Hand-over after the visit to the rehabilitation clinics

The customer runs a chain of clinics. It fits people who have lost their right hand, keeps the device in its own books for five years and pays for every repair. It wants 200 a year of a battery-powered artificial hand with five driven digits, controlled by two muscle electrodes. Wearers have a sound left hand.

What it has to do:
- Grip in a fist, with the thumb against the side of the index finger, and in a pinch with the fingertips.
- Give 14 N at the tip of a straight finger and 34 N at the thumb in a three-finger pinch. Hold 2 kg in the four fingers.
- Keep its grip when the current stops.
- Close empty to a fist in 1.2 s or less.
- Turn on the forearm to suit the job, and stay put with 2 kg held 100 mm off the forearm's axis.
- Take 400 N on the palm when the wearer pushes up from a seat.

Size: at most 220 mm from forearm to middle fingertip, palm at most 95 mm wide, under 600 g without battery.

It goes on our standard forearm socket: a flat end plate 53 mm across, four M3 threads on a 30 mm circle, and a central hole for wires. The socket holds a 7.4 V battery, good for about 25 W lasting and 10 A at peak, and the power switch. The hand must come off without the socket being opened.

It is worn from -10 to 50 °C and will be dropped from 1 m. It needn't survive washing.

Clinic staff must change worn fingertips with a screwdriver, and replace one digit's drive without buying the others.

Works cost: at most €3,000.

We have our own machine shop and assembly room, and regular suppliers for castings, mouldings, composites, sheet metal, printed parts, heat treatment, plating, textiles and electronics.

The designer's answer:

**What the fingers ask of a motor**

The hard numbers are 14 N at a straight fingertip, a fist in 1.2 s and a grip that stays without current. The fingers must also wrap round things, so each needs a knuckle and a middle joint. A motor for each joint would mean eight in the fingers alone. I drive the knuckle and couple the middle joint to it by a crossed link, from a pin behind the knuckle to one on the palm side of the middle joint. With a straight finger the tip then turns 1.05 to 1.23 times as fast as the knuckle, depending on the finger's length.

The coupling costs force. For the middle finger, 34 mm and 53 mm long in its two segments, the effective lever to the very tip is 87 + 1.05 × 53 = 143 mm. So 14 N needs 2.0 N m at the knuckle.

A coreless gearmotor 13 mm across and 35 mm long gives 0.13 N m for a moment at 2 A. It is longer than the 28 mm first segment of the index finger, so it can't sit there. A worm at the knuckle would hold without current, but at a wheel radius of 5 mm its few teeth would carry about 400 N. I choose an M4 lead screw in the palm, where five turns of bronze thread share that load. At a friction of 0.1 the screw needs 0.32 N mm for each newton, so 130 N mm gives about 400 N. Its lead angle is 3.6° against a friction angle of 6.6°, so it locks itself.

The nut rod pulls a 17 mm drag link on a crank pin 7 mm from the knuckle. With the finger straight the link passes 5.5 mm from the pivot: 400 N × 5.5 mm = 2.2 N m, or 15.5 N at the tip. The stroke from -5° to 85° is 2 × 7 × sin 45° = 9.9 mm. At 830 rpm and 0.7 mm a turn that takes 1.0 s. A 9 mm crank would need 12.7 mm and 1.3 s, which is too slow.

The thrust bearing decides the force. On a plain collar, friction would leave less than 200 N, and about 7 N at the tip. So a 5 × 10 × 4 ball bearing takes the pull of the grip. Opening needs little force, and there a bronze bush will do.

**Four drives in one palm**

The knuckles stand 20 to 20.5 mm apart across the palm. The fingers splay, so the drives close up toward the wrist, and index and middle motors end with about 0.6 mm between them. The palm is full. The fifth drive therefore goes into the thumb, where it rocks on two trunnions and pulls against a pin on the thumb's bracket. In the pinch the thumb is bent by 8° and the drive's arm is 7.7 mm. An M4 screw would give 400 N × 7.7 mm / 98 mm = 31.4 N at the thumb's end, 2.6 N too little, and a longer arm would rock the motor into the thumb cover's back. So the thumb's screw is an M3. It needs 0.24 N mm for each newton, so 130 N mm gives about 540 N: 540 N × 7.7 mm / 98 mm = 42 N. Wide open it gives about 40 N. Its lead angle is 3.4°, so it locks itself too, and at 0.5 mm a turn the full stroke of 7.1 mm takes 1.0 s. Its core has little more than half the M4's section, so this screw is turned from quenched and tempered steel.

The thumb must also swing from the side to face the fingers. A sixth drive would do it, but there is no room, and it would add a motor, a bridge and a lead to a €3,000 hand. The wearer has a sound left hand, so the swing is set by hand, with friction from disc springs and ball-plunger notches at 0°, 58° and 79°. The thumb's tip is set by hand too, in three notches. When the tip is bent, 42 N at 32.5 mm puts 310 N on the latch's tooth, 4.4 mm from the pivot. That is why this one bone is case-hardened steel.

**Pushing up from a seat**

The 400 N lands 83 mm above the forearm's face. A bar in the palm shell passes it to the four knuckle forks, and they to a chassis plate. At the neck, beside the lead windows, the moment is 400 N × 56 mm = 22 N m. A flat 3 mm plate would reach about 630 MPa there, beyond the yield of 7075-T6. So the neck is 4.2 mm thick and two ribs rise between the drives, which brings the stress down to about 175 MPa. The foot is harder pressed: 26 N m over the 6.3 mm from its two M4 screws to its back edge is 2.1 kN in each screw.

**A wrist that turns, holds and comes off**

The wrist must hold 2 kg × 9.81 × 0.1 m = 2.0 N m. A rotor turns in a ring on two bronze bushes, whose flanges are squeezed with 570 N by three stacks of disc springs. Two greased faces at 20 mm radius hold 570 × 0.1 × 0.020 × 2 = 2.3 N m. An adjusting screw for the squeeze would be one more thing for clinics to get wrong, so a bolted retainer sets the springs' length. Under the seat load the springs give way by 0.1 mm, and then the pressure plate bears on the retainer.

The ring goes on a base with four lugs, turns 18° and is locked by four set screws. A coaxial plug in the middle connects as the hand goes on, and turns as a slip ring. Supply plus and minus have two 5 A ways each, for the 10 A peak.

**Materials at 200 a year**

Nine outer shell shapes would need nine moulds. At a guess of €8,000 each that is €360 a hand in the first year, so the shells are printed in PA12, 1.8 mm thick in the palm. The frames are milled from 7075: moderate stresses, a mass limit, and small batches in three finger lengths. Forks, fingertip bones, housings and rods are the same in all four fingers, which keeps the clinics' stock small. Rods and bushes are turned bronze. Lead screws and pivot pins are stainless. Links are laser-cut from hard stainless strip, with reamed eyes. The pads of fingertips and thumb are silicone, moulded on their shells. The other soft parts are chloroprene, moulded or cut from sheet.

**Leads, assembly and repair**

One board lies under the back shell, and each motor plugs into it. The thumb's lead is the only one that flexes much. It bows freely over the flexion pivot, and a loop under the swing cap winds onto a drum as the thumb swings.

Each finger is built as a unit on its fork and screwed to the chassis, followed by the palm shell. The thumb goes on the rotor, the chassis on top, then the ring, pressure plate and retainer from below. Board and back shell follow, and last the hand goes on its base.

**Check against the brief**

- The three grips: to be tested. The thumb's notches at 0° and 58° are placed for them.
- Fingertip 14 N: to be tested. The calculation gives 15.5 N before friction in the pivots, and it depends on the grease.
- Thumb 34 N in the pinch: to be tested. The calculation gives 42 N at the thumb's end, before friction in the pivots, and it depends on the grease.
- 2 kg in four fingers: to be tested with the screw's locking, 4.9 N each, about a third of a fingertip's peak. The motor's lasting 0.56 N m gives only 3.9 N, so the locked screw does the holding.
- Grip without current: to be tested. It holds as long as the greased thread's friction stays above 0.055. I reckon with 0.1, but MoS2 grease can go lower; if the grip creeps, the grease must change.
- Fist in 1.2 s: met, 1.0 s unloaded.
- Wrist 2.0 N m: 2.3 N m calculated, to be tested.
- 400 N on the palm: to be tested, foot screws first.
- Length and width: met, 198 mm, and about 84 mm over the edge pad.
- Under 600 g: estimated at 500 g, to be weighed.
- Supply: the processor shares out 3.5 A, which is 26 W, 1 W too much, so its limit for the motors must come down to 3.1 A, which leaves 0.2 A for the electronics. Five bridges at 2 A make the 10 A peak, but the electronics add 0.2 A, so it must also hold the sum to 10 A. The plug's last two ways carry the two electrodes.
- Socket plate, and removal without opening it: met. Four countersunk M3 on the 30 mm circle hold the base, the ring is 53 mm across, and its set screws are loosened from outside.
- Fingertips by screwdriver: met, one screw each and two for the thumb.
- One drive at a time: met for the fingers, but the wrist and both palm shells must come apart first, and two bonded inserts be lifted off the back shell's screws. Missed for the thumb: its lead is potted into the swing bracket and the swing cap and bonded to the thumb's frame, so these are replaced too. Clamps must hold the lead instead of potting and glue, at the price of a few more small parts, and their room in the bracket's groove, under the swing cap and on the frame's bridge has to be worked out. The thumb's root cover is held by two screws, since a bonded one would have to be replaced as well.
- -10 to 50 °C and the 1 m drop: to be tested. A finger knocked from behind doesn't fold, because the screw holds it both ways. The fall brings 4.9 J, and what the links, screw and nut bear of it has to be worked out before release.
- €3,000: not costed.
- Five years of repairs: not shown. The wear of nuts and bushes and the bending life of the thumb's lead are still to be worked out.

The joints are open to dust and water. I accept that, since washing isn't asked for.

The model below still has the thumb's potted lead. The customer asked for the single drive, so I won't release the hand until that is changed.

design.py (build123d, millimetres) builds the pieces and their assembly, and ends with product, the parts list, where each made piece names the folder of its shop programs. Its other words: bodies: what moves as one, the first standing still; joins: how the copies of a body hold; joints: a tree, each at 0 in the pose drawn; stops: copies that meet at the end of a range; loops: pins that close a linkage; couples: gears, screws, belts and cables; followers: pushed along until they touch; springs: their two ends; cables: drawn only; order: each copy with the way it comes from, and how far; show: about six seconds of the product at work; stands: false if it is held, hung or bolted down; mounted: what a wall, door or bench holds; yearly: how many are made in a year; spec: the ratings, loads, sizes and flows of such a product; drives: what moves each axis; tools: tool points with their payload; tolerances: datums, sizes and fits that matter, by piece. Part 1 of 3:

FILE: design.py
"""Myoelectric right hand with five driven digits, a thumb that is swung by hand and a turning wrist."""

import functools
import math
from bisect import bisect
from itertools import accumulate

from build123d import *


# ---- Threads: pitch and tap drill
PITCH = {1.6: 0.35, 2: 0.4, 2.5: 0.45, 3: 0.5, 4: 0.7, 6: 1, 10: 0.75, 11: 0.5, 12: 1}
CORE = {1.6: 1.25, 2: 1.6, 2.5: 2.05, 3: 2.5, 4: 3.3, 6: 5, 10: 9.25, 11: 10.5, 12: 11}
POINT = 0.3  # a 118 degree drill's point, in diameters

# ---- Wrist
RING_D, RING_H, RING_CONE_Z, RING_TOP_D, RING_CHAMFER = 53, 13.5, 8, 47.5, 0.6
RING_REGISTER, RING_BORE, RING_WEB_Z, RING_WEB_D = 50, 43, 10.3, 39.7
LOCK_OFFSET, LOCK_Z, LOCK_SPOT_D, LOCK_TURN = 22.3, 5.3, 4.5, 52  # four set screws along chords
LOCK_SPOT, LOCK_L = -9.9, 12  # spot face from the chord's middle; the screw's length
# The bayonet: four lugs of the base go up into slots of the ring, and turn over its ledge to the ends of their pockets
LUG_SLOT, LEDGE_TOP, POCKET_H, POCKET_R, POCKET_D, POCKET_TURN, BAYONET_TURN = (-5.8, 2.6, -24.4, -18), 4.45, 3, 19.9, 8, 13.5, 18
LUG_BORE, LUG_STEM_D, LUG_HEAD_D, LUG_HEAD_Z, LUG_TOP = 37, 42.8, 47.6, 4.5, 7.2
BASE_D, BASE_T, BASE_BOSS_D, BASE_BOSS_TOP = RING_REGISTER - 0.05, 2.5, 16, 4.5
SOCKET_CIRCLE, SOCKET_HOLE, SOCKET_SINK = 30, 3.2, 6.8  # four countersunk M3, ISO 10642, into the forearm socket's end plate
ROTOR_Z, ROTOR_STEM_D, ROTOR_FLANGE_D, ROTOR_TOP, ROTOR_HEAD_Z, ROTOR_HEAD_D = 9.9, 38, 43, 17.5, 14, 7.5
BUSH_FLANGE, BUSH_FLANGE_D, WRIST_BUSH_L = 0.7, 42, 2.2
PRESSER_D, PRESSER_T, PRESSER_BORE, WRIST_SPRING = 41, 2, 15, (4.2, 8, 0.4, 6, 2.8)  # the pressure plate, and each of its three stacks of disc springs
RETAINER_D, RETAINER_BORE, RETAINER_Z, RETAINER_GAP, RETAINER_BOSS_D, RETAINER_SEAT = 36.4, 16.5, 2.9, 0.1, 6.4, (7.8, 5.2)  # its gap to the plate; its screws' seats
RETAINER_BEARINGS, STACK_R, STACK_BEARINGS = (71, 261, 352), 13.2, (31.5, 217, 310)  # its screws and its stacks stand between the rotor's other holes
COAX_D, COAX_FLANGE_D, COAX_PIN_D, COAX_PIN_TOP, COAX_Z = 12, 14, 6, 13, (7, 15.2)
FOOT_SCREWS, FOOT_HOLE, FOOT_DOWEL, DOWEL_D, DOWEL_SEAT = [(-8.5, -6.9), (8.5, -6.9)], 4.3, (2.7, -9.4), 3, 2.99

# ---- Palm: rows of z, half width, back, palm side, fullness, widest line
PALM = [(13.7, 23.5, -23.5, 23.5, 2, 0), (16.5, 24.6, -23, 23, 2, 0), (20, 28.3, -22, 22, 2.1, -1), (25, 32.7, -22, 22, 2.5, -2),
        (31, 36.2, -22, 22, 2.9, -3), (40, 38, -22, 20, 3.3, -3), (50, 39, -22, 14.5, 3.6, -4), (62, 40, -22, 11, 3.8, -4),
        (74, 40.7, -22, 10.5, 4, -4), (86, 41, -21.6, 10.5, 4.2, -4), (98, 40.6, -20.4, 10.5, 4.4, -4), (105, 40, -19, 10, 4.5, -4),
        (113, 38.5, -17, 9.5, 4.5, -4)]
WALL, PALM_FACE, PALM_BOTTOM, CUFF_FLOOR = 1.8, 7.5, 20, 17.3  # the palm side
KNUCKLE_LINE = [(-44, 100), (-38.5, 105.2), (-35, 107), (-30, 107.7), (-26, 107.1), (-21.5, 106), (-16.5, 107.5), (-9.3, 110), (-2, 107.6),
                (2.5, 106.9), (11.3, 107.9), (15.7, 106.6), (23.3, 103.4), (31.5, 103.2), (36, 102.4), (39.3, 100.3), (44, 94)]
BACK_HEM = [(0, 25.2), (12, 25.6), (23, 26.4), (28, 28.5), (31.5, 31.7), (36, 37.5), (46, 52)]  # the back shell's lower edge, x and z
BACK_SEAM = [(-13.5, 10, 0), (-13.5, 62, 20), (-2.5, 79, 12), (-2.5, 120, 0)]  # its side edge, y and z
CUFF_SEAM = [(30, PALM_BOTTOM), (4, PALM_BOTTOM), (-14, 34), (-30, 34)]
HEEL_X, HEEL_Z, HEEL_R, HEEL_LEAN = 11.5, 66, 18, 4  # the heel of the palm, beside the thumb's swing
HEEL_NOTCH, SKIRT_Z, GRIP_BAR = (-23.5, 17), 17.8, (-34, 34, 81, 85)  # the shell's skirt in the cuff's notch; its bar on the forks
BUTTON_AT, BUTTON_SIZE, BUTTON_TOP, BUTTON_SEAT = (1, 82), (13.6, 19), -22.9, -19.2
BUTTON_GAP = 0.4  # from its stem to the switch; the crown flexes so far
INSERTS, INSERT_SIZE, INSERT_SUNK, INSERT_T = [(-31, 96), (-9.3, 97), (10.5, 95.8), (31, 92.7)], (3.8, 10.4), 0.8, 1.2
SOUND_AT, SOUND_PITCH, SOUND_SLOT = (-18.6, 58.2), 2.2, (3.6, 1)
EDGE_PAD = [(36.2, 31), (38, 40), (39, 50), (40, 62), (40.7, 73)]  # the line that it follows, x and z
EDGE_PAD_Y, EDGE_PAD_SUNK, EDGE_PAD_PROUD, RIBS, RIB_FIRST, RIB_PITCH, RIB_R = (-9, 1), 0.7, 0.6, 10, 0.04, 0.094, 1.3
PALM_PAD_AT, PALM_PAD_SIZE, PALM_PAD_T = (0, 83), (62, 22), 1.5
BACK_SCREWS, BACK_SCREW_SEAT, BACK_POST = [(-9.3, 96), (10.5, 94.8)], -17.4, (0, 31.5)  # under two inserts, and a post that stands on the chassis
HOOK_X, HOOK_T, HOOK_BARB = (-15.8, -12.2), 1.4, 0.8  # the snap hook at the shell's lower end
PALM_SCREWS, PALM_SCREW_SEAT = [(-0.3, 68), (16.5, 50), (-34, 56)], 4.3

# ---- Chassis and board
PLATE_BACK, PLATE_FACE, FOOT_FACE, FOOT_HALF, FOOT_TOP, BOSS_H, BOSS_D = -12, -9, -3.5, 13, 23, 1.2, 5
NECK_TOP, RIB_TOP, CHANNEL = 36, 80, 13.1  # up to here the plate is as thick as its bosses; two ribs stand between the drives' channels
LEAD_WINDOWS, HOOK_WINDOW = [(-9.2, -3.1, 23.4, 32), (1.2, 12.6, 23.4, 28.8)], (-17.4, -10.6, 25.1, 28.4, 1.55)  # no lead shares the hook's window
WINDOWS = [(-14, -4.5, 41, 70), (3, 12.5, 41, 70), (21, 29, 67, 84)]  # for weight, and under the aerial
BOARD_HALF, BOARD_Z, BOARD_T, BOARD_BAY = 26, (37, 90.5), 1.2, (21, 50, 67.8)  # the bay for the wrist plug: x, and from z to z
BOARD_SHOULDER = 87  # its upper corner is cut back so far, for a fork's screw
BOARD_SCREWS = [(-22.5, 50.4), (22.5, 46.7), (-12, 83.5), (14, 87.5)]
BOARD_HOLE, BOARD_UNDER = 2.2, PLATE_BACK - BOSS_H
BOARD_TOP = BOARD_UNDER - BOARD_T
# sockets: x and z of the mouth, and the way it faces
MOTOR_SOCKETS = [(-18, BOARD_Z[0], 0), (-6, BOARD_Z[0], 0), (6, BOARD_Z[0], 0), (18, BOARD_Z[0], 0), (-BOARD_HALF, 69.5, -90)]
WRIST_SOCKET, SENSOR_SOCKET = (BOARD_BAY[0], 58.8, 90), (-BOARD_HALF, 79.5, -90)
# width, depth and height: JST SH with 8 and 3 poles, and Molex Pico-Lock 2.0 with 6
MOTOR_PLUG, SENSOR_PLUG, WRIST_PLUG = (10, 4.25, 2.9), (5, 4.25, 2.9), (16, 7, 2)
SOCKET_INSET, PLUG_OUT, SWITCH_H = 0.75, 2, 2.5

# ---- Fingers: knuckle x and z, splay, first segment, outer segment
FINGERS = {"index": (-29.8, 108.5, -5, 28, 53), "middle": (-9.3, 111, 0, 34, 53), "ring": (11.2, 109, 3.5, 28, 53), "little": (31.2, 104.5, 6, 25, 36.5)}
FIRST, FIRST_LONG, FIRST_SHORT, TIP, TIP_SHORT = FINGERS["index"][3], FINGERS["middle"][3], FINGERS["little"][3], FINGERS["index"][4], FINGERS["little"][4]
KNUCKLE_Y, FINGER_RANGE = -8, (-5, 85)
# in a finger's own frame, y points to the palm side and z along it
TONGUE, GAP, CHEEKS, LINK_T, LINK_SLOT = 5, 5.2, 9.6, 2, 2.2
PIVOT_D, PIVOT_SHAFT, PIVOT_L, PIVOT_HEAD, PIVOT_TAP = 3, 3.01, 9.8, (4, 1.3), 5.8
BUSH_BORE, BUSH_D, BUSH_SEAT, BUSH_COLLAR = 3.06, 4.02, 4, (4.6, 0.4)
PIN_D, PIN_SEAT, RUNNING = 2.5, 2.49, 0.05
ANCHOR, ROCKER = (-3, 4.5), (4.4, 2.4)  # the coupling link's pins, from the knuckle and from the middle joint
CRANK_R, CRANK_ANGLE, DRAG_L, DRIVE_Y, EYE_R, LINK_W = 7, 40, 17, 6, 2.3, 2.6
FRAME_BACK, FRAME_FRONT, WEB_FACE, WEB_FROM, WEB_SHORT = -4.7, 4.4, -3.5, 13.5, 5.5
FORK_TOP, FORK_SEAT, FORK_END, FORK_W, FORK_FRONT = -8.3, -11, -34.5, 13, 12.3
FLANGE_W, FLANGE_END, FLANGE_FRONT, FORK_HOLES, FORK_TAP, FORK_DRILL = 16, -18.5, 3.8, [(-5.5, -15), (5.5, -15)], 3.7, 4.4
RAIL_W, LIP_D, ROD_PIN_L = 2.6, 5.5, 12
COVER_HALF, COVER_SHORT, NOTCH = 7, 2.8, [(3.1, 8.7), (3.1, 5), (4.25, 3.2), (4.8, 0)]
STEM, STEM_END, STEM_SCREW, RIB_HALF, RIB_FACE, RIB_FROM = (-2.6, 2), 18, 13.5, 3.9, 3.6, 8.5
# outer segments: rows of z, half width, back, pad side; and the seam between shell and pad, y and z
TIP_ROWS = {TIP: [(2.6, 4, -4.6, 4.6), (4.4, 5.7, -5.7, 6), (7.5, 6.5, -6.2, 6.8), (18, 6.3, -6, 6.8), (26, 5.9, -5.4, 6.6), (35, 5.3, -2.9, 8.2), (42, 5, -0.3, 9.7), (TIP, 4.6, 2.3, 11.2)],
            TIP_SHORT: [(2.6, 4, -4.6, 4.6), (4.4, 5.6, -5.7, 6), (7.5, 6.3, -6.2, 6.8), (16, 5.7, -5.6, 6.6), (24, 5.1, -4, 7), (TIP_SHORT, 4.4, -1.4, 7.6)]}
TIP_HEM = [(-9, 5), (-5.5, 5.3), (-2, 6.6), (1.6, 10)]
TIP_SEAM = {TIP: [(1.6, 14), (-1.2, 17.5), (-3.7, 22.3), (-1, 27), (2.8, 31), (5.6, 39), (8.4, 48), (9.4, 56)], TIP_SHORT: [(1.9, 15), (2.6, 22), (4.4, 30), (5.6, 39)]}
RIB_TO = {TIP: 29, TIP_SHORT: 20}

# ---- Drive, from the thrust bearing's seat along z
DRIVE_D, COLLAR_TO, SPIGOT_D, SPIGOT_TO, SPIGOT_RELIEF, HOUSING_BORE = 13, 4.7, 10, 9.2, (8.9, 1.2), 7.2
THRUST, SCREW_COLLAR, SCREW_BUSH, END_PLAY = (5, 10, 4), (8.6, 1.2), (6, 9.96, 1.3), 0.2  # bore, outside, width; diameter, width
NOSE_D, NOSE_L, NOSE_THREAD, GEARHEAD_L, ENCODER_L, MOTOR_L, TANG = 11, 4, 2.2, 14, 2, 35, (3, 1.5, 2.2)
SHAFT_RECESS_D, SHAFT_CLEAR = 4.2, 0.3  # with its collar on the bush, the screw stands clear of the gearhead's shaft
SCREW_D, SCREW_L, SCREW_RELIEF = 4, 14.6, (3.1, -1.4, -0.2)  # the thread runs out inside the thrust bearing, where the nut can't go
ROD_D, ROD_BORE, ROD_L, ROD_NOSE, ROD_HEAD_D, ROD_SHOULDER, NUT_L = 7, 5.2, 16.8, 2.6, 9.2, -2.2, 4.4
RETURN_SPRING = (0.53, 8.8, 5.5, 23.5)  # wire, outside, active coils, free length: 1.7 N open, 3.9 N closed
MOTOR_Z = -THRUST[2] - SCREW_COLLAR[1] - END_PLAY - SCREW_BUSH[2]
HOUSING_END = MOTOR_Z - NOSE_L
# the thumb's drive is shorter, pulls harder with a thinner screw, and rocks on trunnions
THUMB_SCREW_D, THUMB_SCREW_RELIEF = 3, 2.3
THUMB_SCREW_L, THUMB_ROD_D, THUMB_ROD_L, THUMB_ROD_NOSE, THUMB_ROD_COLLAR, GUIDE_D, GUIDE_TO = 11.5, 6, 13.8, 2.8, 1.3, 8.6, 11.2
TRUNNION_Z, TRUNNION_DEPTH, TRUNNION_PROUD = 2.4, 2.6, 0.8

# ---- Thumb; in its own frame z runs from the flexion pivot to the tip and x toward the pad
THUMB_AT, THUMB_OPEN, THUMB_L, THUMB_RANGE = (-30.5, 19.5, 28.5), 37, 98, (0, 50)
SWING_AT, SWING_RANGE, SWING_NOTCHES = (-10.5, 8.5), (0, 90), (0, 58, 79)  # at the side, against the index, against the middle finger
DISC_Z, DISC_TOP, DISC_R, ARM_TOP, HUB_TOP, HUB_R, HUB_BORE, SWING_FLANGE_D = 18, 19.5, 11.5, 24.3, 25.4, 10, 10, 12.4
POST_D, POST_FLANGE, POST_NECK_D, SWING_SPRING = 8, (9.2, 1), 6, (6.2, 12.5, 0.7, 3, 2.35)  # disc springs in series: bore, outside, thickness, count, fitted length
DETENT_R, DETENT_BEARINGS, DIMPLE_D, PLUNGER_GAP = 9.3, (40, 242), 2.4, 0.15  # from the swing axis
STOP, STOP_W, STOP_Z, MAGNET_D, MAGNET_Z = (7.7, 6), 2.6, 15.5, 2, 21.2  # the stop pin's radius and bearing, and its groove in the rotor
LEAD_D, LEAD_W, LEAD_BEND = 1.4, 1.5, 4.6  # a motor's lead, its grooves and its least radius
DRUM_D, LEAD_R, LEAD_FLOOR, LEAD_DIP, LEAD_TURN = 12.6, 7.5, 22, 33, (184, 255)  # the thumb's lead dips into a groove, rises in it round the hub, and winds on its drum
RACE_R, RACE_TOP, RACE_MOUTH, RACE_EXIT, LOOP_R, LOOP_OUT = 10.1, 26.1, 45, 5, 6.5, 8  # its fixed leg in the swing cap, from a bearing to a y; its loop, and how far that lies before the leg
CAP_WALL, CAP_GAP, CAP_DOME, CAP_PILLAR, CAP_SCREW, CAP_FOOT_T = 0.85, 0.3, 29, (3.5, 6.2, 1.8), (7.6, 10.4), 2
CLIP_BEARING, CLIP_SPAN, CLIP_Z, CLIP_WALL = 229, 20, (-19, -14), 0.8  # the clip on the thumb's motor, from its nose
THUMB_CRANK_R, THUMB_CRANK_ANGLE, TRUNNION_AT, POST_T, POST_R = 8.5, -31, (7.2, 14.6), 2.4, 2.5
THUMB_HALF, WINDOW_HALF, WINDOW_Z, BRIDGE_X, ROOT_R = 8.2, 6.7, (11.6, 59.7), 2, 3.6
LEAD_POCKET, LEAD_SLOT = ((-WINDOW_HALF, 2.1, 55, 61.3, 2.1), 6.3), (((-5.3, 12.4), (-6.7, 5.8)), -0.9)  # the lead's room behind the motor, and its groove in the bridge: y and z, and floor
TIP_AT, TIP_NOTCHES, TIP_HUB_R, NOTCH_DEPTH, NOTCH_W, BLOCK_X, BLOCK_TOP = (11, 65.5), (0, 25, 50), 4.8, 0.8, 1.05, (-2.8, 5.9), 68.6
LATCH_BORE, LATCH_Y, LATCH_FLOOR, LATCH_L, LATCH_TRAVEL, LATCH_HOLLOW, RELEASE = 4, 0.5, -2.2, 7, 1.1, 3, (2, 12, 5)  # the release pin's size and place
LATCH_SPRING = (0.3, 2.8, 5, 7)  # wire, outside, active coils, free length: 2.6 N, and 3.6 N drawn back
TIP_SCREWS, TIP_SCREW_SEAT, COVER_SCREW, COVER_SCREW_Y, BOOT_SCREW = [(4.1, 72.6), (12.2, 70.9)], -5.6, (6.2, 48.6), -9.8, (5, 36)  # the root cover has one on each side
# rows of z, outer edge, inner edge, half thickness
BOOT_ROWS = [(-5, -3, 12, 10.1), (-2, -5.6, 13.5, 10.2), (2, -8, 14.5, 10.3), (8, -9.8, 15.3, 10.4), (14, -9.6, 15.6, 10.5), (23, -7.8, 15.6, 10.5), (32, -5.9, 15.4, 10.3), (44, -4.9, 15.2, 10)]
THUMB_ROWS = [(38, -5.1, 15.3, 10), (50, -4.7, 15.3, 10), (60, -5.2, 15.3, 10), (65, -4.9, 14.7, 9.7), (70, -4, 14.4, 9.2)]
THUMB_TIP_ROWS = [(66, -3.6, 14.4, 8.7), (72, -2.4, 15.2, 8.6), (77, -0.3, 16, 8.4), (83.5, 2.7, 15.7, 7.8), (90, 3.6, 13.9, 6.8), (THUMB_L, 3.9, 11.6, 5.2)]
THUMB_PAD_SEAM = [(18, 76.3), (13.3, 78), (10.4, 79.8), (9.4, 83.5), (9.9, 90), (9.4, 100)]
BOOT_SEAM, BOOT_SAG, COLLAR_W, COLLAR_GROOVE, BOOT_WALL = 40.3, 1.5, 1.4, (0.9, 0.5), 1.2
COVER_SHOULDER, TIP_WELL_D = [(13.3, 61), (16, 59.6)], (4.4, 7)
BOOT_HEM = [(-15, 0.9), (-3, 0.9), (-3, -2.3), (1, -3.2), (6.8, -1), (12, 9), (18, 15)]

# ---- Ball plunger
BALL_PLUNGER_D = 6  # thread, M
BALL_PLUNGER_L = 14  # body length, without the nose
BALL_PLUNGER_NOSE = 3.5  # ball diameter
BALL_PLUNGER_S = 1  # stroke; the nose stands out as far
BALL_PLUNGER_SLOT = 1  # screwdriver slot's width
BALL_PLUNGER_DEEP = 1.2  # depth of the slot

UPRIGHT = Plane(origin=(0, 0, 0), x_dir=(0, 0, 1), z_dir=(0, 1, 0))
UP, DOWN = (Align.CENTER, Align.CENTER, Align.MIN), (Align.CENTER, Align.CENTER, Align.MAX)


def polar(radius, angle, centre=(0, 0)):
    return centre[0] + radius * math.cos(math.radians(angle)), centre[1] + radius * math.sin(math.radians(angle))


def rod_pin_z(bend):
    """Where the nut rod's pin stands when the knuckle is bent so far."""
    y, z = polar(CRANK_R, CRANK_ANGLE - bend)
    return z - math.sqrt(DRAG_L**2 - (DRIVE_Y - y) ** 2)


def thumb_rod(bend):
    """From the thumb drive's trunnions to its rod's pin."""
    x, z = polar(THUMB_CRANK_R, THUMB_CRANK_ANGLE + bend)
    return Vector(x - TRUNNION_AT[0], 0, z - TRUNNION_AT[1])


CRANK, ROD_PIN_Z, DRIVE_Z, THUMB_ROD = polar(CRANK_R, CRANK_ANGLE), rod_pin_z(0), FORK_END - COLLAR_TO, thumb_rod(0)
ROD_OPEN, ROD_CLOSED = (rod_pin_z(bend) for bend in FINGER_RANGE)
RAIL_END, LIP_Z = ROD_CLOSED - PIN_D / 2, ROD_OPEN + ROD_NOSE  # the closed stop, and the rod's open stop, from which the encoder counts
SPRING_SEAT = DRIVE_Z + SPIGOT_TO
POST_AT = polar(THUMB_CRANK_R, THUMB_CRANK_ANGLE + THUMB_OPEN, (THUMB_AT[0], THUMB_AT[2]))


# ---- Sketches and bodies that several pieces use
def belt(*circles):
    """The outline round circles (x, y, r), taken anticlockwise; a negative r is a hollow, 0 a sharp corner."""
    lines = []
    for (x0, y0, r0), (x1, y1, r1) in zip(circles, circles[1:] + circles[:1]):
        out = math.degrees(math.atan2(y1 - y0, x1 - x0) - math.acos((r0 - r1) / math.hypot(x1 - x0, y1 - y0)))
        lines.append((Vector(polar(r0, out, (x0, y0))), Vector(polar(r1, out, (x1, y1)))))
    edges = []
    for (a, b), (c, _) in zip(lines, lines[1:] + lines[:1]):
        edges.append(Edge.make_line(a, b))
        if (c - b).length > 1e-6:
            edges.append(Edge.make_tangent_arc(b, b - a, c))
    return Face(Wire(edges))


def outline(*corners):
    """A polygon of corners (x, y) or (x, y, radius), taken anticlockwise."""
    points, circles = [Vector(c[0], c[1]) for c in corners], []
    for k, corner in enumerate(corners):
        back, on = (points[k - 1] - points[k]).normalized(), (points[(k + 1) % len(points)] - points[k]).normalized()
        r = corner[2] if len(corner) > 2 else 0
        centre = points[k] + (back + on).normalized() * (r / math.sin(math.radians(back.get_angle(on)) / 2)) if r else points[k]
        circles.append((centre.X, centre.Y, math.copysign(r, on.cross(back).Z)))
    return belt(*circles)


def panel(x0, x1, y0, y1, r=0):
    return outline((x0, y0, r), (x1, y0, r), (x1, y1, r), (x0, y1, r))


def curved(points, *corners):
    """A spline through points, closed by straight lines through corners."""
    rest = [points[-1], *corners, points[0]]
    return Face(Wire([Edge.make_spline([Vector(p) for p in points]), *(Edge.make_line(a, b) for a, b in zip(rest, rest[1:]))]))


def disc(at, d):
    return Face(Wire.make_circle(d / 2)).moved(Location((at[0], at[1], 0)))


def groove(width, *edges):
    """The outline of a groove with round ends, along a run of lines and arcs."""
    return Face(Wire(edges).offset_2d(width / 2))


def arc(centre, radius, first, last):
    return Edge.make_three_point_arc(*(polar(radius, angle, centre) for angle in (first, (first + last) / 2, last)))


def along_x(sketch, start, end=None):
    """A sketch in y and z, extruded from start to end, or start wide about the middle."""
    start, end = (-start / 2, start / 2) if end is None else (start, end)
    return Solid.extrude(Plane.YZ.offset(start) * sketch, (end - start, 0, 0))


def along_y(sketch, start, end=None):
    """The same for a sketch in x and z."""
    start, end = (-start / 2, start / 2) if end is None else (start, end)
    return Solid.extrude(Plane.XZ.offset(-start) * sketch, (0, end - start, 0))


def along_z(sketch, start, end):
    return Solid.extrude(Plane.XY.offset(start) * sketch, (0, 0, end - start))


def turned(*points):
    """A profile of (diameter, z), revolved about z."""
    return Solid.revolve(Face(Wire.make_polygon([(d / 2, 0, z) for d, z in points])), 360, Axis.Z)


def drilled(at, out, d, depth, thread=None, thread_depth=0):
    """A blind hole with its drill point, and its thread at the major diameter; out points out of the face."""
    mouth = [(thread, 0), (thread, -thread_depth), (d, -thread_depth)] if thread else [(d, 0)]
    return Plane(at, z_dir=out) * turned((0, 0), *mouth, (d, -depth), (0, -depth - POINT * d))


def section(x, y0, y1, z0, z1, n, mid):
    """The outline across X at x: y0 to y1 wide at height mid, z0 to z1 high. n: 2 an ellipse, 3 full, 6 nearly square."""
    y, half, edges = (y0 + y1) / 2, (y1 - y0) / 2, []
    for high in (z1 - mid, z0 - mid):
        turns = [k * math.pi / 400 for k in range(401)]
        rise = [abs(math.sin(t)) ** (2 / n) if 0 < k < 400 else 0 for k, t in enumerate(turns)]
        fine = [Vector(x, y + half * math.copysign(abs(math.cos(t)) ** (2 / n), math.cos(t)), mid + high * r) for t, r in zip(turns, rise)]
        run = [0, *accumulate((b - a).length for a, b in zip(fine, fine[1:]))]
        spots = [(bisect(run, s := run[-1] * k / 12) - 1, s) for k in range(1, 12)]
        points = [fine[0], *(fine[i] + (fine[i + 1] - fine[i]) * ((s - run[i]) / (run[i + 1] - run[i])) for i, s in spots), fine[-1]]
        ways = [Vector(0, 0, way * high).normalized() * (run[-1] / 12) for way in (1, -1)]
        edges.append(Edge.make_spline(points, ways, parameters=list(range(13)), scale=False))
    return Wire(edges)


def rounded(row, depth, how):
    """Rows that close an end over depth: a "dome", a "barrel" about the width, or "flat" with an edge of that radius."""
    x, y0, y1, z0, z1, n, mid = row
    y, out = (y0 + y1) / 2, []
    for f in (0.12, 0.2, 0.3, 0.4, 0.5, 0.6, 0.7, 0.8, 0.87, 0.93, 0.97, 0.99, 1):
        fy, fz = {"dome": (f, f), "barrel": (1, f), "flat": (1, 1)}[how]
        edge = abs(depth) * (1 - f) * (how == "flat")
        out.append((x + depth * (1 - math.sqrt(1 - f * f)), y + (y0 - y) * fy + edge, y + (y1 - y) * fy - edge, mid + (z0 - mid) * fz + edge, mid + (z1 - mid) * fz - edge, n, mid))
    return out


def even(rows, count):
    """Rows at even steps, on curves that pass through the given ones and never overshoot them."""
    steps = [math.hypot(b[0] - a[0], max(abs(v - u) for u, v in zip(a[1:5], b[1:5]))) for a, b in zip(rows, rows[1:])]
    rates = [[(v - u) / h for u, v in zip(a, b)] for a, b, h in zip(rows, rows[1:], steps)]
    slopes = [rates[0], *([2 * p * q / (p + q) if p * q > 0 else 0 for p, q in zip(a, b)] for a, b in zip(rates, rates[1:])), rates[-1]]
    out = []
    for i in range(count):
        s, k = i * sum(steps) / (count - 1), 0
        while k < len(steps) - 1 and s > steps[k]:
            s, k = s - steps[k], k + 1
        t, h = s / steps[k], steps[k]
        out.append([(1 + 2 * t) * (1 - t) ** 2 * a + t * (1 - t) ** 2 * h * p + t * t * (3 - 2 * t) * b + t * t * (t - 1) * h * q for a, b, p, q in zip(rows[k], rows[k + 1], slopes[k], slopes[k + 1])])
    return out


def body(rows, wall=0.0, start=None, end=None, count=24):
    """A smooth solid along z through rows (z, x0, x1, y0, y1, n, mid). start, end: (depth, how) closes that end. With wall: the room inside."""
    if wall:
        near = [(rows[max(k - 1, 0)], rows[min(k + 1, len(rows) - 1)]) for k in range(len(rows))]
        rows = [(r[0], *(r[i] + wall * math.hypot(1, (b[i] - a[i]) / (b[0] - a[0])) * (1 if i % 2 else -1) for i in range(1, 5)), *r[5:]) for r, (a, b) in zip(rows, near)]
    if start:
        rows = rounded(rows[0], start[0], start[1]) + rows[1:]
    if end:
        rows = rows[:-1] + rounded(rows[-1], -end[0], end[1])[::-1]
    return Solid.make_loft([UPRIGHT * section(*r) for r in even(rows, count)])


def knuckle(name):
    x, z, splay = FINGERS[name][:3]
    return Location((x, KNUCKLE_Y, z), (0, splay, 0))


def on_chassis(name, x, z):
    """x and z of a point of a finger's frame, in the hand's."""
    point = (knuckle(name) * Location((x, 0, z))).position
    return point.X, point.Z


FORK_SCREWS = [on_chassis(name, *at) for name in FINGERS for at in FORK_HOLES]


# ---- Wrist
RING_OUTSIDE = [(RING_D - 2 * RING_CHAMFER, 0), (RING_D, RING_CHAMFER), (RING_D, RING_CONE_Z), (RING_TOP_D, RING_H)]
RING_INSIDE = [(RING_REGISTER + 0.6, 0), (RING_REGISTER, 0.3), (RING_REGISTER, BASE_T), (RING_BORE, BASE_T), (RING_BORE, RING_WEB_Z), (RING_WEB_D, RING_WEB_Z), (RING_WEB_D, RING_H)]


def four(sketch):
    return [sketch.rotate(Axis.Z, 90 * k) for k in range(4)]


POCKET_TOP, POCKET_WAY, LUG_FLANK = LEDGE_TOP + POCKET_H, (-90, POCKET_TURN - 90), LOCK_SPOT + LOCK_L


def make_wrist_ring():
    with BuildPart() as ring:
        add(turned(*RING_OUTSIDE, *RING_INSIDE[::-1]))
        with PolarLocations(0, 4):
            add(along_x(disc((-LOCK_OFFSET, LOCK_Z), LOCK_SPOT_D), -RING_D / 2, LOCK_SPOT), mode=Mode.SUBTRACT)
            add(along_x(disc((-LOCK_OFFSET, LOCK_Z), 4), LOCK_SPOT, LUG_SLOT[0] + 1), mode=Mode.SUBTRACT)
            add(along_z(panel(*LUG_SLOT, 1.05), BASE_T, POCKET_TOP), mode=Mode.SUBTRACT)
            add(along_z(groove(POCKET_D, arc((0, 0), POCKET_R, *POCKET_WAY)), LEDGE_TOP, POCKET_TOP), mode=Mode.SUBTRACT)
    return ring.part


BASE_OUTSIDE = [(BASE_D - 0.6, 0), (BASE_D, 0.3), (BASE_D, BASE_T - 0.3), (BASE_D - 0.6, BASE_T)]
LUG_OUTSIDE = [(LUG_STEM_D, BASE_T), (LUG_STEM_D, LUG_HEAD_Z), (LUG_HEAD_D, LUG_HEAD_Z), (LUG_HEAD_D, LUG_TOP - 0.3), (LUG_HEAD_D - 0.6, LUG_TOP)]
BASE_HOLES = [polar(SOCKET_CIRCLE / 2, 45 + 90 * k) for k in range(4)]


def lug_outline():
    """A flat flank for the set screw, and a nose that fits the end of its pocket."""
    plan = belt((LUG_FLANK, -POCKET_R - POCKET_D / 2 - 0.3, 0), (*polar(POCKET_R, POCKET_WAY[1]), POCKET_D / 2), (LUG_FLANK, POCKET_D / 2 + 0.3 - POCKET_R, 0))
    return (plan - disc((0, 0), LUG_BORE)).face()


def make_wrist_base():  # it stays on the forearm; the lugs' heads bear the hand, and the set screws close the slots behind them and clamp them
    with BuildPart() as base:
        with PolarLocations(0, 4):
            add(along_z(lug_outline(), BASE_T, LUG_TOP))
        add(turned((0, BASE_T), *LUG_OUTSIDE, (0, LUG_TOP)), mode=Mode.INTERSECT)
        add(turned((COAX_D, 0), *BASE_OUTSIDE, (BASE_BOSS_D, BASE_T), (BASE_BOSS_D, BASE_BOSS_TOP), (COAX_D, BASE_BOSS_TOP)))
        with Locations(*[(*at, BASE_T) for at in BASE_HOLES]):
            CounterSinkHole(SOCKET_HOLE / 2, SOCKET_SINK / 2, BASE_T, 90)
    return base.part


ROTOR_FLANGE_Z, PRESSER_TOP = RING_H + BUSH_FLANGE, RING_WEB_Z - BUSH_FLANGE
ROTOR_LOWER = [(ROTOR_STEM_D - 0.6, ROTOR_Z), (ROTOR_STEM_D, ROTOR_Z + 0.3), (ROTOR_STEM_D, ROTOR_FLANGE_Z), (ROTOR_FLANGE_D, ROTOR_FLANGE_Z)]
ROTOR_UPPER = [(ROTOR_FLANGE_D, ROTOR_TOP - 0.5), (ROTOR_FLANGE_D - 1, ROTOR_TOP)]
DETENTS, STOP_AT = [polar(DETENT_R, bearing, SWING_AT) for bearing in DETENT_BEARINGS], polar(*STOP, SWING_AT)
RETAINER_SCREWS = [SWING_AT, *(polar(math.hypot(*SWING_AT), bearing) for bearing in RETAINER_BEARINGS)]  # the first goes into the thumb's swing post


def stop_groove():
    play = math.degrees((STOP_W - PIN_D) / 2 / STOP[0])
    return groove(STOP_W, arc(SWING_AT, STOP[0], STOP[1] - SWING_RANGE[1] + play, STOP[1] - play))


def make_wrist_rotor():
    with BuildPart() as rotor:
        add(turned((COAX_D, ROTOR_Z), *ROTOR_LOWER, *ROTOR_UPPER, (COAX_D, ROTOR_TOP)))
        for places, d in (([SWING_AT], POST_D), (DETENTS, BALL_PLUNGER_D), ([FOOT_DOWEL], DOWEL_SEAT), (FOOT_SCREWS, FOOT_HOLE), (RETAINER_SCREWS[1:], 4), ([CAP_SCREW], 2)):
            add([along_z(disc(at, d), ROTOR_Z, ROTOR_TOP) for at in places], mode=Mode.SUBTRACT)
        add(along_z(disc(SWING_AT, POST_FLANGE[0] + 0.1), ROTOR_Z, ROTOR_Z + POST_FLANGE[1]), mode=Mode.SUBTRACT)
        add([along_z(disc(at, ROTOR_HEAD_D), ROTOR_Z, ROTOR_HEAD_Z) for at in FOOT_SCREWS], mode=Mode.SUBTRACT)
        add(along_z(stop_groove(), STOP_Z, ROTOR_TOP), mode=Mode.SUBTRACT)
    return rotor.part


WRIST_BUSH_BORE, WRIST_BUSH_D = ROTOR_STEM_D + 0.15, RING_WEB_D + 0.07  # pressing closes the bore by 0.06
WRIST_BUSH_OUTSIDE = [(RING_WEB_D - 0.4, WRIST_BUSH_L), (WRIST_BUSH_D, WRIST_BUSH_L - 0.3), (WRIST_BUSH_D, BUSH_FLANGE), (BUSH_FLANGE_D, BUSH_FLANGE), (BUSH_FLANGE_D, 0)]


def make_wrist_bush():
    with BuildPart() as bush:
        add(turned((WRIST_BUSH_BORE, WRIST_BUSH_L), *WRIST_BUSH_OUTSIDE, (WRIST_BUSH_BORE + 0.6, 0), (WRIST_BUSH_BORE, 0.3)))
    return bush.part


PRESSER_HOLES, PRESSER_KEY = [((0, 0), PRESSER_BORE), *((at, RETAINER_BOSS_D + 0.4) for at in RETAINER_SCREWS), *((at, BALL_PLUNGER_D + 0.6) for at in DETENTS)], DOWEL_D + RUNNING


def make_pressure_plate():  # keyed to the rotor; its springs squeeze the ring's two bushes between it and the rotor's flange
    with BuildPart() as plate:
        with BuildSketch():
            Circle(PRESSER_D / 2)
            add([disc(at, d) for at, d in (*PRESSER_HOLES, (FOOT_DOWEL, PRESSER_KEY))], mode=Mode.SUBTRACT)
        extrude(amount=PRESSER_T)
    return plate.part


PRESSER_Z, STACKS = PRESSER_TOP - PRESSER_T, [polar(STACK_R, bearing) for bearing in STACK_BEARINGS]
RETAINER_TOP, STACK_FLOOR, STACK_SEAT_D = PRESSER_Z - RETAINER_GAP, PRESSER_Z - WRIST_SPRING[-1], WRIST_SPRING[1] + 0.2


def retainer_outline():
    """With a notch for each plunger."""
    r = BALL_PLUNGER_D / 2 + 0.2
    return (disc((0, 0), RETAINER_D) - [belt((x, y, r), (2 * x, 2 * y, r)) for x, y in DETENTS]).face()


def make_wrist_retainer():  # bolted solid to the rotor on four bosses; it seats the springs, and bears the plate when a load tilts the hand
    with BuildPart() as retainer:
        add(along_z(retainer_outline(), RETAINER_Z, RETAINER_TOP))
        add([along_z(disc(at, RETAINER_BOSS_D), RETAINER_TOP, ROTOR_Z) for at in RETAINER_SCREWS])
        add(along_z(disc((0, 0), RETAINER_BORE), RETAINER_Z, RETAINER_TOP), mode=Mode.SUBTRACT)
        add([along_z(disc(at, STACK_SEAT_D), STACK_FLOOR, RETAINER_TOP) for at in STACKS], mode=Mode.SUBTRACT)
        for d, top in ((FOOT_HOLE, ROTOR_Z), RETAINER_SEAT):
            add([along_z(disc(at, d), RETAINER_Z, top) for at in RETAINER_SCREWS], mode=Mode.SUBTRACT)
    return retainer.part


# ---- Chassis and board
def chassis_outline():
    seats = [(*on_chassis(name, side * FLANGE_W / 2, FORK_SEAT), 3.5) for name in reversed(FINGERS) for side in (1, -1)]
    return outline((-FOOT_HALF, ROTOR_TOP), (FOOT_HALF, ROTOR_TOP), (24, 25, 5), (26.5, 42, 10), (35.5, 66, 10), *seats, (-36.3, 80, 10), (-36.3, 53, 4), (-26.5, 42, 6), (-24, 25, 5))


def chassis_neck():
    return panel(-40, 40, ROTOR_TOP - 1, NECK_TOP)


def channel_wall(name, side, z):
    """The point at height z on one wall of a drive's channel."""
    x0, z0, splay = FINGERS[name][:3]
    return x0 + side * CHANNEL / 2 / math.cos(math.radians(splay)) + (z - z0) * math.tan(math.radians(splay)), z


def chassis_ribs():
    """The foot, and the two ribs that rise from it and locate the forks."""
    wall, low = channel_wall, ROTOR_TOP + 2.5
    return outline((-FOOT_HALF, ROTOR_TOP), (FOOT_HALF, ROTOR_TOP), wall("little", -1, low), (*wall("little", -1, RIB_TOP), 1), (*wall("ring", 1, RIB_TOP), 1), (*wall("ring", 1, FOOT_TOP), 2.6),
                   (*wall("ring", -1, FOOT_TOP), 2.6), (*wall("ring", -1, RIB_TOP), 1), (*wall("middle", 1, RIB_TOP), 1), (*wall("middle", 1, FOOT_TOP), 2.6), (-FOOT_HALF, FOOT_TOP))


FOOT_DOWEL_DEPTH, FORK_CLEAR, WINDOW_R, PALM_BOSS_D, FOOT_TAP = 4.5, 2.7, 2.4, 4.4, FOOT_TOP + 2


def make_chassis():
    with BuildPart() as chassis:
        add(along_y(chassis_outline(), PLATE_BACK, PLATE_FACE))
        add([along_y(plan, PLATE_FACE, FOOT_FACE) for plan in (chassis_ribs(), disc(PALM_SCREWS[-1], PALM_BOSS_D))])
        add(along_y((chassis_outline() & chassis_neck()).face(), BOARD_UNDER, PLATE_BACK))
        add([along_y(disc(at, BOSS_D), BOARD_UNDER, PLATE_BACK) for at in BOARD_SCREWS])
        add([along_y(panel(*window, WINDOW_R), BOARD_UNDER, FOOT_FACE) for window in LEAD_WINDOWS + WINDOWS], mode=Mode.SUBTRACT)
        add(along_y(panel(*HOOK_WINDOW), BOARD_UNDER, PLATE_FACE), mode=Mode.SUBTRACT)
        for places, d in ((FORK_SCREWS, FORK_CLEAR), (BOARD_SCREWS + PALM_SCREWS, 2), (BACK_SCREWS, 1.6)):
            add([along_y(disc(at, d), BOARD_UNDER, FOOT_FACE) for at in places], mode=Mode.SUBTRACT)
        add([along_z(disc(at, 4), ROTOR_TOP, FOOT_TAP) for at in FOOT_SCREWS], mode=Mode.SUBTRACT)
        add(drilled((*FOOT_DOWEL, ROTOR_TOP), (0, 0, -1), DOWEL_D + RUNNING, FOOT_DOWEL_DEPTH), mode=Mode.SUBTRACT)
    return chassis.part


def board_outline():
    (z0, z1), (x, low, high) = BOARD_Z, BOARD_BAY
    corners = [(-BOARD_HALF, z0), (BOARD_HALF, z0), (BOARD_HALF, low), (x, low), (x, high), (BOARD_HALF, high), (BOARD_HALF, BOARD_SHOULDER), (x, BOARD_SHOULDER), (x, z1), (-BOARD_HALF, z1)]
    return outline(*((*corner, 0.6) for corner in corners))


def make_main_board():  # x and y are the hand's x and z
    with BuildPart() as board:
        with BuildSketch():
            add(board_outline())
            with Locations(*BOARD_SCREWS):
                Circle(BOARD_HOLE / 2, mode=Mode.SUBTRACT)
        extrude(amount=BOARD_T)
    return board.part


# ---- Drive
HOUSING_BODY = [(DRIVE_D, COLLAR_TO), (DRIVE_D, HOUSING_END)]
HOUSING_INSIDE, HOUSING_TAP = [(CORE[NOSE_D], HOUSING_END), (CORE[NOSE_D], MOTOR_Z - 0.2), (THRUST[1], MOTOR_Z + 0.05), (THRUST[1], 0)], NOSE_THREAD + 0.8
SPIGOT = [(SPIGOT_D - 1, SPIGOT_TO), (SPIGOT_D, SPIGOT_TO - 0.5), (SPIGOT_D, COLLAR_TO)]
GUIDE = [(GUIDE_D - 0.8, GUIDE_TO), (GUIDE_D, GUIDE_TO - 0.4), (GUIDE_D, COLLAR_TO)]
GUIDE_STOP = TRUNNION_Z + thumb_rod(THUMB_RANGE[0]).length - THUMB_ROD_L + THUMB_ROD_COLLAR  # the thumb's open stop, from which its encoder counts
GUIDE_INSIDE = [(ROD_D, 0), (ROD_D, GUIDE_STOP), (THUMB_ROD_D, GUIDE_STOP), (THUMB_ROD_D, GUIDE_TO)]


def make_drive_housing():  # it screws into the fork, up to its shoulder
    with BuildPart() as housing:
        add(turned(*SPIGOT, *HOUSING_BODY, *HOUSING_INSIDE, (HOUSING_BORE, 0), (HOUSING_BORE, SPIGOT_TO - 0.3), (HOUSING_BORE + 0.6, SPIGOT_TO)))
        add(along_z(disc((0, 0), NOSE_D), HOUSING_END, HOUSING_END + HOUSING_TAP), mode=Mode.SUBTRACT)
        add(along_z(disc((0, 0), DRIVE_D) - disc((0, 0), SPIGOT_RELIEF[0]), COLLAR_TO, COLLAR_TO + SPIGOT_RELIEF[1]), mode=Mode.SUBTRACT)
    return housing.part


def make_thumb_drive_housing():
    with BuildPart() as housing:
        add(turned(*GUIDE, *HOUSING_BODY, *HOUSING_INSIDE, *GUIDE_INSIDE))
        add(along_z(disc((0, 0), NOSE_D), HOUSING_END, HOUSING_END + HOUSING_TAP), mode=Mode.SUBTRACT)
        add(along_x(disc((0, TRUNNION_Z), PIN_D), 2 * DRIVE_D), mode=Mode.SUBTRACT)
    return housing.part


COLLAR_BACK, SEAT_D, JOURNAL_D = -THRUST[2] - SCREW_COLLAR[1], THRUST[0] - 0.01, SCREW_BUSH[0] - 0.04
SCREW_REAR = [(SCREW_COLLAR[0], COLLAR_BACK), (JOURNAL_D, COLLAR_BACK), (JOURNAL_D, MOTOR_Z + 0.5), (SCREW_BUSH[0] - 0.6, MOTOR_Z + 0.2)]
SHAFT_RECESS_Z = MOTOR_Z + END_PLAY + SHAFT_CLEAR
SCREW_SLOT_Z = SHAFT_RECESS_Z + TANG[2]


def screw_front(length, d):
    return [(d - 1, length), (d, length - 0.5), (d, SCREW_RELIEF[1]), (SEAT_D - 0.4, SCREW_RELIEF[1]), (SEAT_D, SCREW_RELIEF[1] - 0.2), (SEAT_D, -THRUST[2]), (SCREW_COLLAR[0], -THRUST[2])]


def tang_slot():
    return panel(-TANG[1] / 2 - 0.05, TANG[1] / 2 + 0.05, -TANG[0] / 2 - 0.5, TANG[0] / 2 + 0.5, 0.78)


def make_lead_screw(length=SCREW_L, d=SCREW_D, relief=SCREW_RELIEF[0]):  # M4 x 0.7, or M3 x 0.5 in the thumb, which lock themselves; the collar lies between the thrust bearing and the bush
    with BuildPart() as screw:
        add(turned((0, length), *screw_front(length, d), *SCREW_REAR, (0, SCREW_REAR[-1][1])))
        add(along_z(disc((0, 0), THRUST[0]) - disc((0, 0), relief), *SCREW_RELIEF[1:]), mode=Mode.SUBTRACT)
        add(along_z(disc((0, 0), SHAFT_RECESS_D), MOTOR_Z, SHAFT_RECESS_Z), mode=Mode.SUBTRACT)
        add(along_z(tang_slot(), MOTOR_Z, SCREW_SLOT_Z), mode=Mode.SUBTRACT)
    return screw.part


def make_screw_bush():  # it centres the screw, and takes its thrust when the digit opens
    with BuildPart() as bush:
        with BuildSketch():
            Circle(SCREW_BUSH[1] / 2)
            Circle(SCREW_BUSH[0] / 2, mode=Mode.SUBTRACT)
        extrude(amount=SCREW_BUSH[2])
    return bush.part


ROD_OUTSIDE = [(ROD_D - 0.6, -ROD_L), (ROD_D, 0.3 - ROD_L), (ROD_D, ROD_SHOULDER), (ROD_HEAD_D - 0.4, ROD_SHOULDER), (ROD_HEAD_D, ROD_SHOULDER + 0.2),
               (ROD_HEAD_D, ROD_NOSE - 0.3), (ROD_HEAD_D - 0.6, ROD_NOSE)]


def make_nut_rod():  # it pulls and pushes the drag link's pin
    with BuildPart() as rod:
        add(turned((SCREW_D, -ROD_L), *ROD_OUTSIDE, (ROD_BORE, ROD_NOSE), (ROD_BORE, NUT_L - ROD_L), (SCREW_D, NUT_L - ROD_L)))
        add(along_x(disc((0, 0), PIN_D + RUNNING), 2 * ROD_D), mode=Mode.SUBTRACT)
    return rod.part


THUMB_ROD_OUTSIDE = [(THUMB_ROD_D - 0.6, THUMB_ROD_NOSE), (THUMB_ROD_D - 0.04, THUMB_ROD_NOSE - 0.3), (THUMB_ROD_D - 0.04, THUMB_ROD_COLLAR - THUMB_ROD_L),
                     (ROD_D - 0.1, THUMB_ROD_COLLAR - THUMB_ROD_L), (ROD_D - 0.1, -THUMB_ROD_L)]
THUMB_ROD_TAP, THUMB_ROD_DRILL, THUMB_ROD_SLOT = -1.6, -0.5, (POST_T + 0.2, -POST_R - 0.5)


def make_thumb_rod():
    with BuildPart() as rod:
        add(turned((0, THUMB_ROD_NOSE), *THUMB_ROD_OUTSIDE, (THUMB_SCREW_D, -THUMB_ROD_L), (THUMB_SCREW_D, THUMB_ROD_TAP), (CORE[THUMB_SCREW_D], THUMB_ROD_TAP), (CORE[THUMB_SCREW_D], THUMB_ROD_DRILL), (0, THUMB_ROD_DRILL)))
        with Locations((0, 0, THUMB_ROD_SLOT[1])):
            Box(THUMB_ROD_SLOT[0], 2 * ROD_D, ROD_L, align=UP, mode=Mode.SUBTRACT)
        add(along_x(disc((0, 0), PIN_D + RUNNING), 2 * ROD_D), mode=Mode.SUBTRACT)
    return rod.part


def make_coil(spring, length):  # at its fitted length
    wire, outside = spring[:2]
    with BuildPart() as coil:
        Cylinder(outside / 2, length, align=UP)
        Cylinder(outside / 2 - wire, length, align=UP, mode=Mode.SUBTRACT)
    return coil.part


RETURN_L = ROD_PIN_Z + ROD_SHOULDER - SPRING_SEAT


def make_return_spring():  # it takes up the play of the thread and of the screw's collar
    return make_coil(RETURN_SPRING, RETURN_L)


# ---- Fingers
FORK_BACK, FORK_SHOULDER = PLATE_FACE - KNUCKLE_Y, PLATE_BACK - KNUCKLE_Y

FORK_SLOT_Z, FORK_THREAD_TO = 0.4, SPRING_SEAT + 1.2


def tongue_outline():
    return belt((FORK_SHOULDER, FORK_TOP, 0), (2, FORK_TOP, 0), (3.6, -4.6, -1.6), (0, 0, 3.2), (*ANCHOR, EYE_R), (-7, -3, -3))


def link_slot(z0, z1):
    return panel(-LINK_SLOT / 2, LINK_SLOT / 2, z0, z1, 1.05)


def rail_slot():
    return panel(DRIVE_Y - RAIL_W / 2, DRIVE_Y + RAIL_W / 2, RAIL_END, ROD_OPEN + PIN_D / 2 + 0.3, 1.28)


def fork_plans():
    """Block and flange, in x and z."""
    return panel(-FORK_W / 2, FORK_W / 2, FORK_END, FORK_TOP), panel(-FLANGE_W / 2, FLANGE_W / 2, FLANGE_END, FORK_TOP)


def make_knuckle_fork():
    with BuildPart() as fork:
        add(along_x(tongue_outline(), TONGUE))
        add(along_y(link_slot(FORK_SLOT_Z, 10), 20), mode=Mode.SUBTRACT)
        add([along_x(disc((0, 0), PIVOT_D), TONGUE), along_x(disc(ANCHOR, PIN_SEAT), TONGUE)], mode=Mode.SUBTRACT)
        # what lies inside the palm
        add([along_y(plan, FORK_BACK, front) for plan, front in zip(fork_plans(), (FORK_FRONT, FLANGE_FRONT))])
        add(along_x(panel(FORK_SHOULDER, FORK_BACK, FORK_SEAT, FORK_TOP), TONGUE))
        add(along_x(rail_slot(), 20), mode=Mode.SUBTRACT)
        add([along_z(disc((0, DRIVE_Y), d), FORK_END, top) for d, top in ((LIP_D, FORK_TOP), (CORE[SPIGOT_D], LIP_Z), (SPIGOT_D, FORK_THREAD_TO))], mode=Mode.SUBTRACT)
        add([drilled((x, FORK_BACK, z), (0, -1, 0), CORE[2.5], FORK_DRILL, 2.5, FORK_TAP) for x, z in FORK_HOLES], mode=Mode.SUBTRACT)
    return fork.part


# the open stop: the anchor pin's ends meet a notch in each cheek
OPEN_STOP_R, OPEN_STOP_AT = 1.3, polar(math.hypot(*ANCHOR), math.degrees(math.atan2(ANCHOR[1], ANCHOR[0])) + FINGER_RANGE[0] + 0.5)


def frame_outline(length):
    return belt((0, 0, 4), (*CRANK, 2.7), (FRAME_FRONT + 3, 12, -3), (FRAME_FRONT - 3, length - 9, 3), (0, length, 3), (FRAME_BACK + 3, length - 6, 3),
                (FRAME_BACK + 1.5, 7.8, 1.5), (*OPEN_STOP_AT, -OPEN_STOP_R))


def frame_gaps(length):
    """The two open ends, in x and z; the web stands between them."""
    return [panel(-GAP / 2, GAP / 2, z0, z1, 2.1) for z0, z1 in ((-6.5, WEB_FROM), (length - WEB_SHORT, length + 5.5))]


COLLAR_SEAT, COLLAR_FLOOR = BUSH_COLLAR[0] + 0.2, CHEEKS / 2 - BUSH_COLLAR[1]
COLLAR_SPANS = [(-CHEEKS / 2, -COLLAR_FLOOR), (COLLAR_FLOOR, CHEEKS / 2)]


def make_finger_frame(length=FIRST):
    with BuildPart() as frame:
        add(along_x(frame_outline(length), CHEEKS))
        add(along_x(panel(WEB_FACE, 12, -10, length + 10), GAP), mode=Mode.SUBTRACT)
        add([along_y(gap, 20) for gap in frame_gaps(length)], mode=Mode.SUBTRACT)
        add([along_x(disc(at, d), CHEEKS) for at, d in (((0, 0), BUSH_SEAT), ((0, length), BUSH_SEAT), (CRANK, PIN_SEAT))], mode=Mode.SUBTRACT)
        add([along_x(disc((0, z), COLLAR_SEAT), *span) for z in (0, length) for span in COLLAR_SPANS], mode=Mode.SUBTRACT)
    return frame.part


def make_finger_cover(length=FIRST):
    rows = [(z, -half, half, back, front, 3.5, 0.1) for z, half, back, front in
            ((-7, COVER_HALF, -7.2, 7.4), (4, COVER_HALF - 0.1, -7.2, 7.4), (0.6 * length, 6.5, -7, 7), (length - COVER_SHORT, 6.7, -6.8, 6.8))]
    room = CHEEKS + 0.4
    with BuildPart() as cover:
        add(body(rows, start=(7, "barrel"), end=(1, "flat"), count=32))
        add(along_x(outline((-10, -10), (10, -10), (10, 11.5), (4.8, 11.5), (4.8, length + 1), (-4.9, length + 1), (-4.9, -0.6), (-10, -0.6)), room), mode=Mode.SUBTRACT)
        add(along_y(outline((-NOTCH[-1][0], -2), (NOTCH[-1][0], -2), *NOTCH[::-1], *((-x, z) for x, z in NOTCH)), -10, -3), mode=Mode.SUBTRACT)
        add(along_x((disc((0, 0), 13.7) & panel(-10, 0, -0.6, 10)).face(), 8.4), mode=Mode.SUBTRACT)  # room for the anchor pin
        add(along_x(outline((0.3, length - 2.6), (9, length - 11.8), (9, length)), 20), mode=Mode.SUBTRACT)  # room for the outer segment
        add([along_x(disc(at, d + 0.3), 20) for at, d in (((0, 0), PIVOT_HEAD[0]), (CRANK, PIN_D), (ANCHOR, PIN_D))], mode=Mode.SUBTRACT)
    return cover.part


def link_outline(length, waist=LINK_W):
    """Two eyes, length apart along x, on a straight shank."""
    hollow = 3
    y, x = waist / 2 + hollow, math.sqrt((EYE_R + hollow + 0.01) ** 2 - (waist / 2 + hollow) ** 2)
    return belt((0, 0, EYE_R), (x, -y, -hollow), (length - x, -y, -hollow), (length, 0, EYE_R), (length - x, y, -hollow), (x, y, -hollow))


def coupling_length(first):
    return math.dist(ANCHOR, (ROCKER[0], first + ROCKER[1]))


def make_link(length, first_eye=PIN_D + RUNNING):
    with BuildPart() as link:
        with BuildSketch():
            add(link_outline(length))
            add([disc((0, 0), first_eye), disc((length, 0), PIN_D + RUNNING)], mode=Mode.SUBTRACT)
        extrude(amount=LINK_T)
    return link.part


def make_coupling_link(first=FIRST):
    return make_link(coupling_length(first))


def make_drag_link():
    return make_link(DRAG_L, PIN_SEAT)


PIVOT_OUTSIDE = [(PIVOT_SHAFT - 0.4, PIVOT_L), (PIVOT_SHAFT, PIVOT_L - 0.3), (PIVOT_SHAFT, 0), (PIVOT_HEAD[0], 0), (PIVOT_HEAD[0], 0.4 - PIVOT_HEAD[1]), (PIVOT_HEAD[0] - 0.8, -PIVOT_HEAD[1])]
PIVOT_DRILL = PIVOT_TAP + 0.8


def make_pivot_pin():
    with BuildPart() as pin:
        add(turned((0, PIVOT_L), *PIVOT_OUTSIDE, (0, -PIVOT_HEAD[1])))
        add(drilled((0, 0, PIVOT_L), (0, 0, 1), CORE[2], PIVOT_DRILL, 2, PIVOT_TAP), mode=Mode.SUBTRACT)
    return pin.part


BUSH_L = (CHEEKS - GAP) / 2


def bush_outside(length):
    return [(BUSH_D - 0.3, 0), (BUSH_D, 0.3), (BUSH_D, length - BUSH_COLLAR[1]), (BUSH_COLLAR[0], length - BUSH_COLLAR[1]), (BUSH_COLLAR[0], length)]


def make_pivot_bush(length=BUSH_L):
    with BuildPart() as bush:
        add(turned((BUSH_BORE, 0), *bush_outside(length), (BUSH_BORE, length)))
    return bush.part


BONE_SLOT_Y, BONE_SLOT_Z = 0.4, ROCKER[1] + EYE_R + 1.2


def bone_outline():
    back, front = STEM
    return belt((0, 0, 3), (*ROCKER, EYE_R), (front + 2.6, 7.4, -2.6), (front - 1, STEM_END - 1, 1), (back + 1, STEM_END - 1, 1))


def make_fingertip_bone():
    with BuildPart() as bone:
        add(along_x(bone_outline(), TONGUE))
        add(along_y(link_slot(-4.5, BONE_SLOT_Z), BONE_SLOT_Y, 10), mode=Mode.SUBTRACT)
        add([along_x(disc((0, 0), PIVOT_D), TONGUE), along_x(disc(ROCKER, PIN_SEAT), TONGUE), along_y(disc((0, STEM_SCREW), 2), 10)], mode=Mode.SUBTRACT)
    return bone.part


@functools.cache
def fingertip_skin(length):
    return body([(z, -half, half, back, front, 2.6, (back + front) / 2) for z, half, back, front in TIP_ROWS[length]], end=(5.5, "dome"), count=36)


def fingertip_back(length, seam=None):
    """All that lies on the shell's side of the seam, with the rib that the pad wraps."""
    side = along_x(curved(TIP_HEM + (seam or TIP_SEAM[length]), (-9, length + 3)), 40)
    return side + along_y(panel(-RIB_HALF, RIB_HALF, RIB_FROM, RIB_TO[length], 1.5), -5, RIB_FACE)


def make_fingertip_shell(length=TIP):
    with BuildPart() as shell:
        add(fingertip_skin(length))
        add(fingertip_back(length), mode=Mode.INTERSECT)
        add(along_x(outline((-3.2, 0), (8, 0), (8, RIB_FROM + 0.5), (STEM[1] + 0.15, RIB_FROM + 0.5), (STEM[1] + 0.15, STEM_END + 0.3), (STEM[0] - 0.2, STEM_END + 0.3)), TONGUE + 0.3), mode=Mode.SUBTRACT)
        add(along_y(disc((0, STEM_SCREW), 2.3), 0, 10), mode=Mode.SUBTRACT)
    return shell.part


def pad_rooms():
    """Room in a fingertip's pad for the bone, the frame's cheeks and the screw."""
    window = [Plane.XZ.offset(-y) * panel(-TONGUE / 2 - 0.25 - draft, TONGUE / 2 + 0.25 + draft, -draft, RIB_FROM + 1.6).outer_wire() for y, draft in ((-3.3, 0), (10, 0.9))]
    return [Solid.make_loft(window, ruled=True), along_x(outline((-2.6, 0), (9, 0), (9, 11.9), (0.8, 3.4), (-1.2, 3.4), (-2.6, 2.4)), 20), along_y(disc((0, STEM_SCREW), 4.3), 0, 10)]
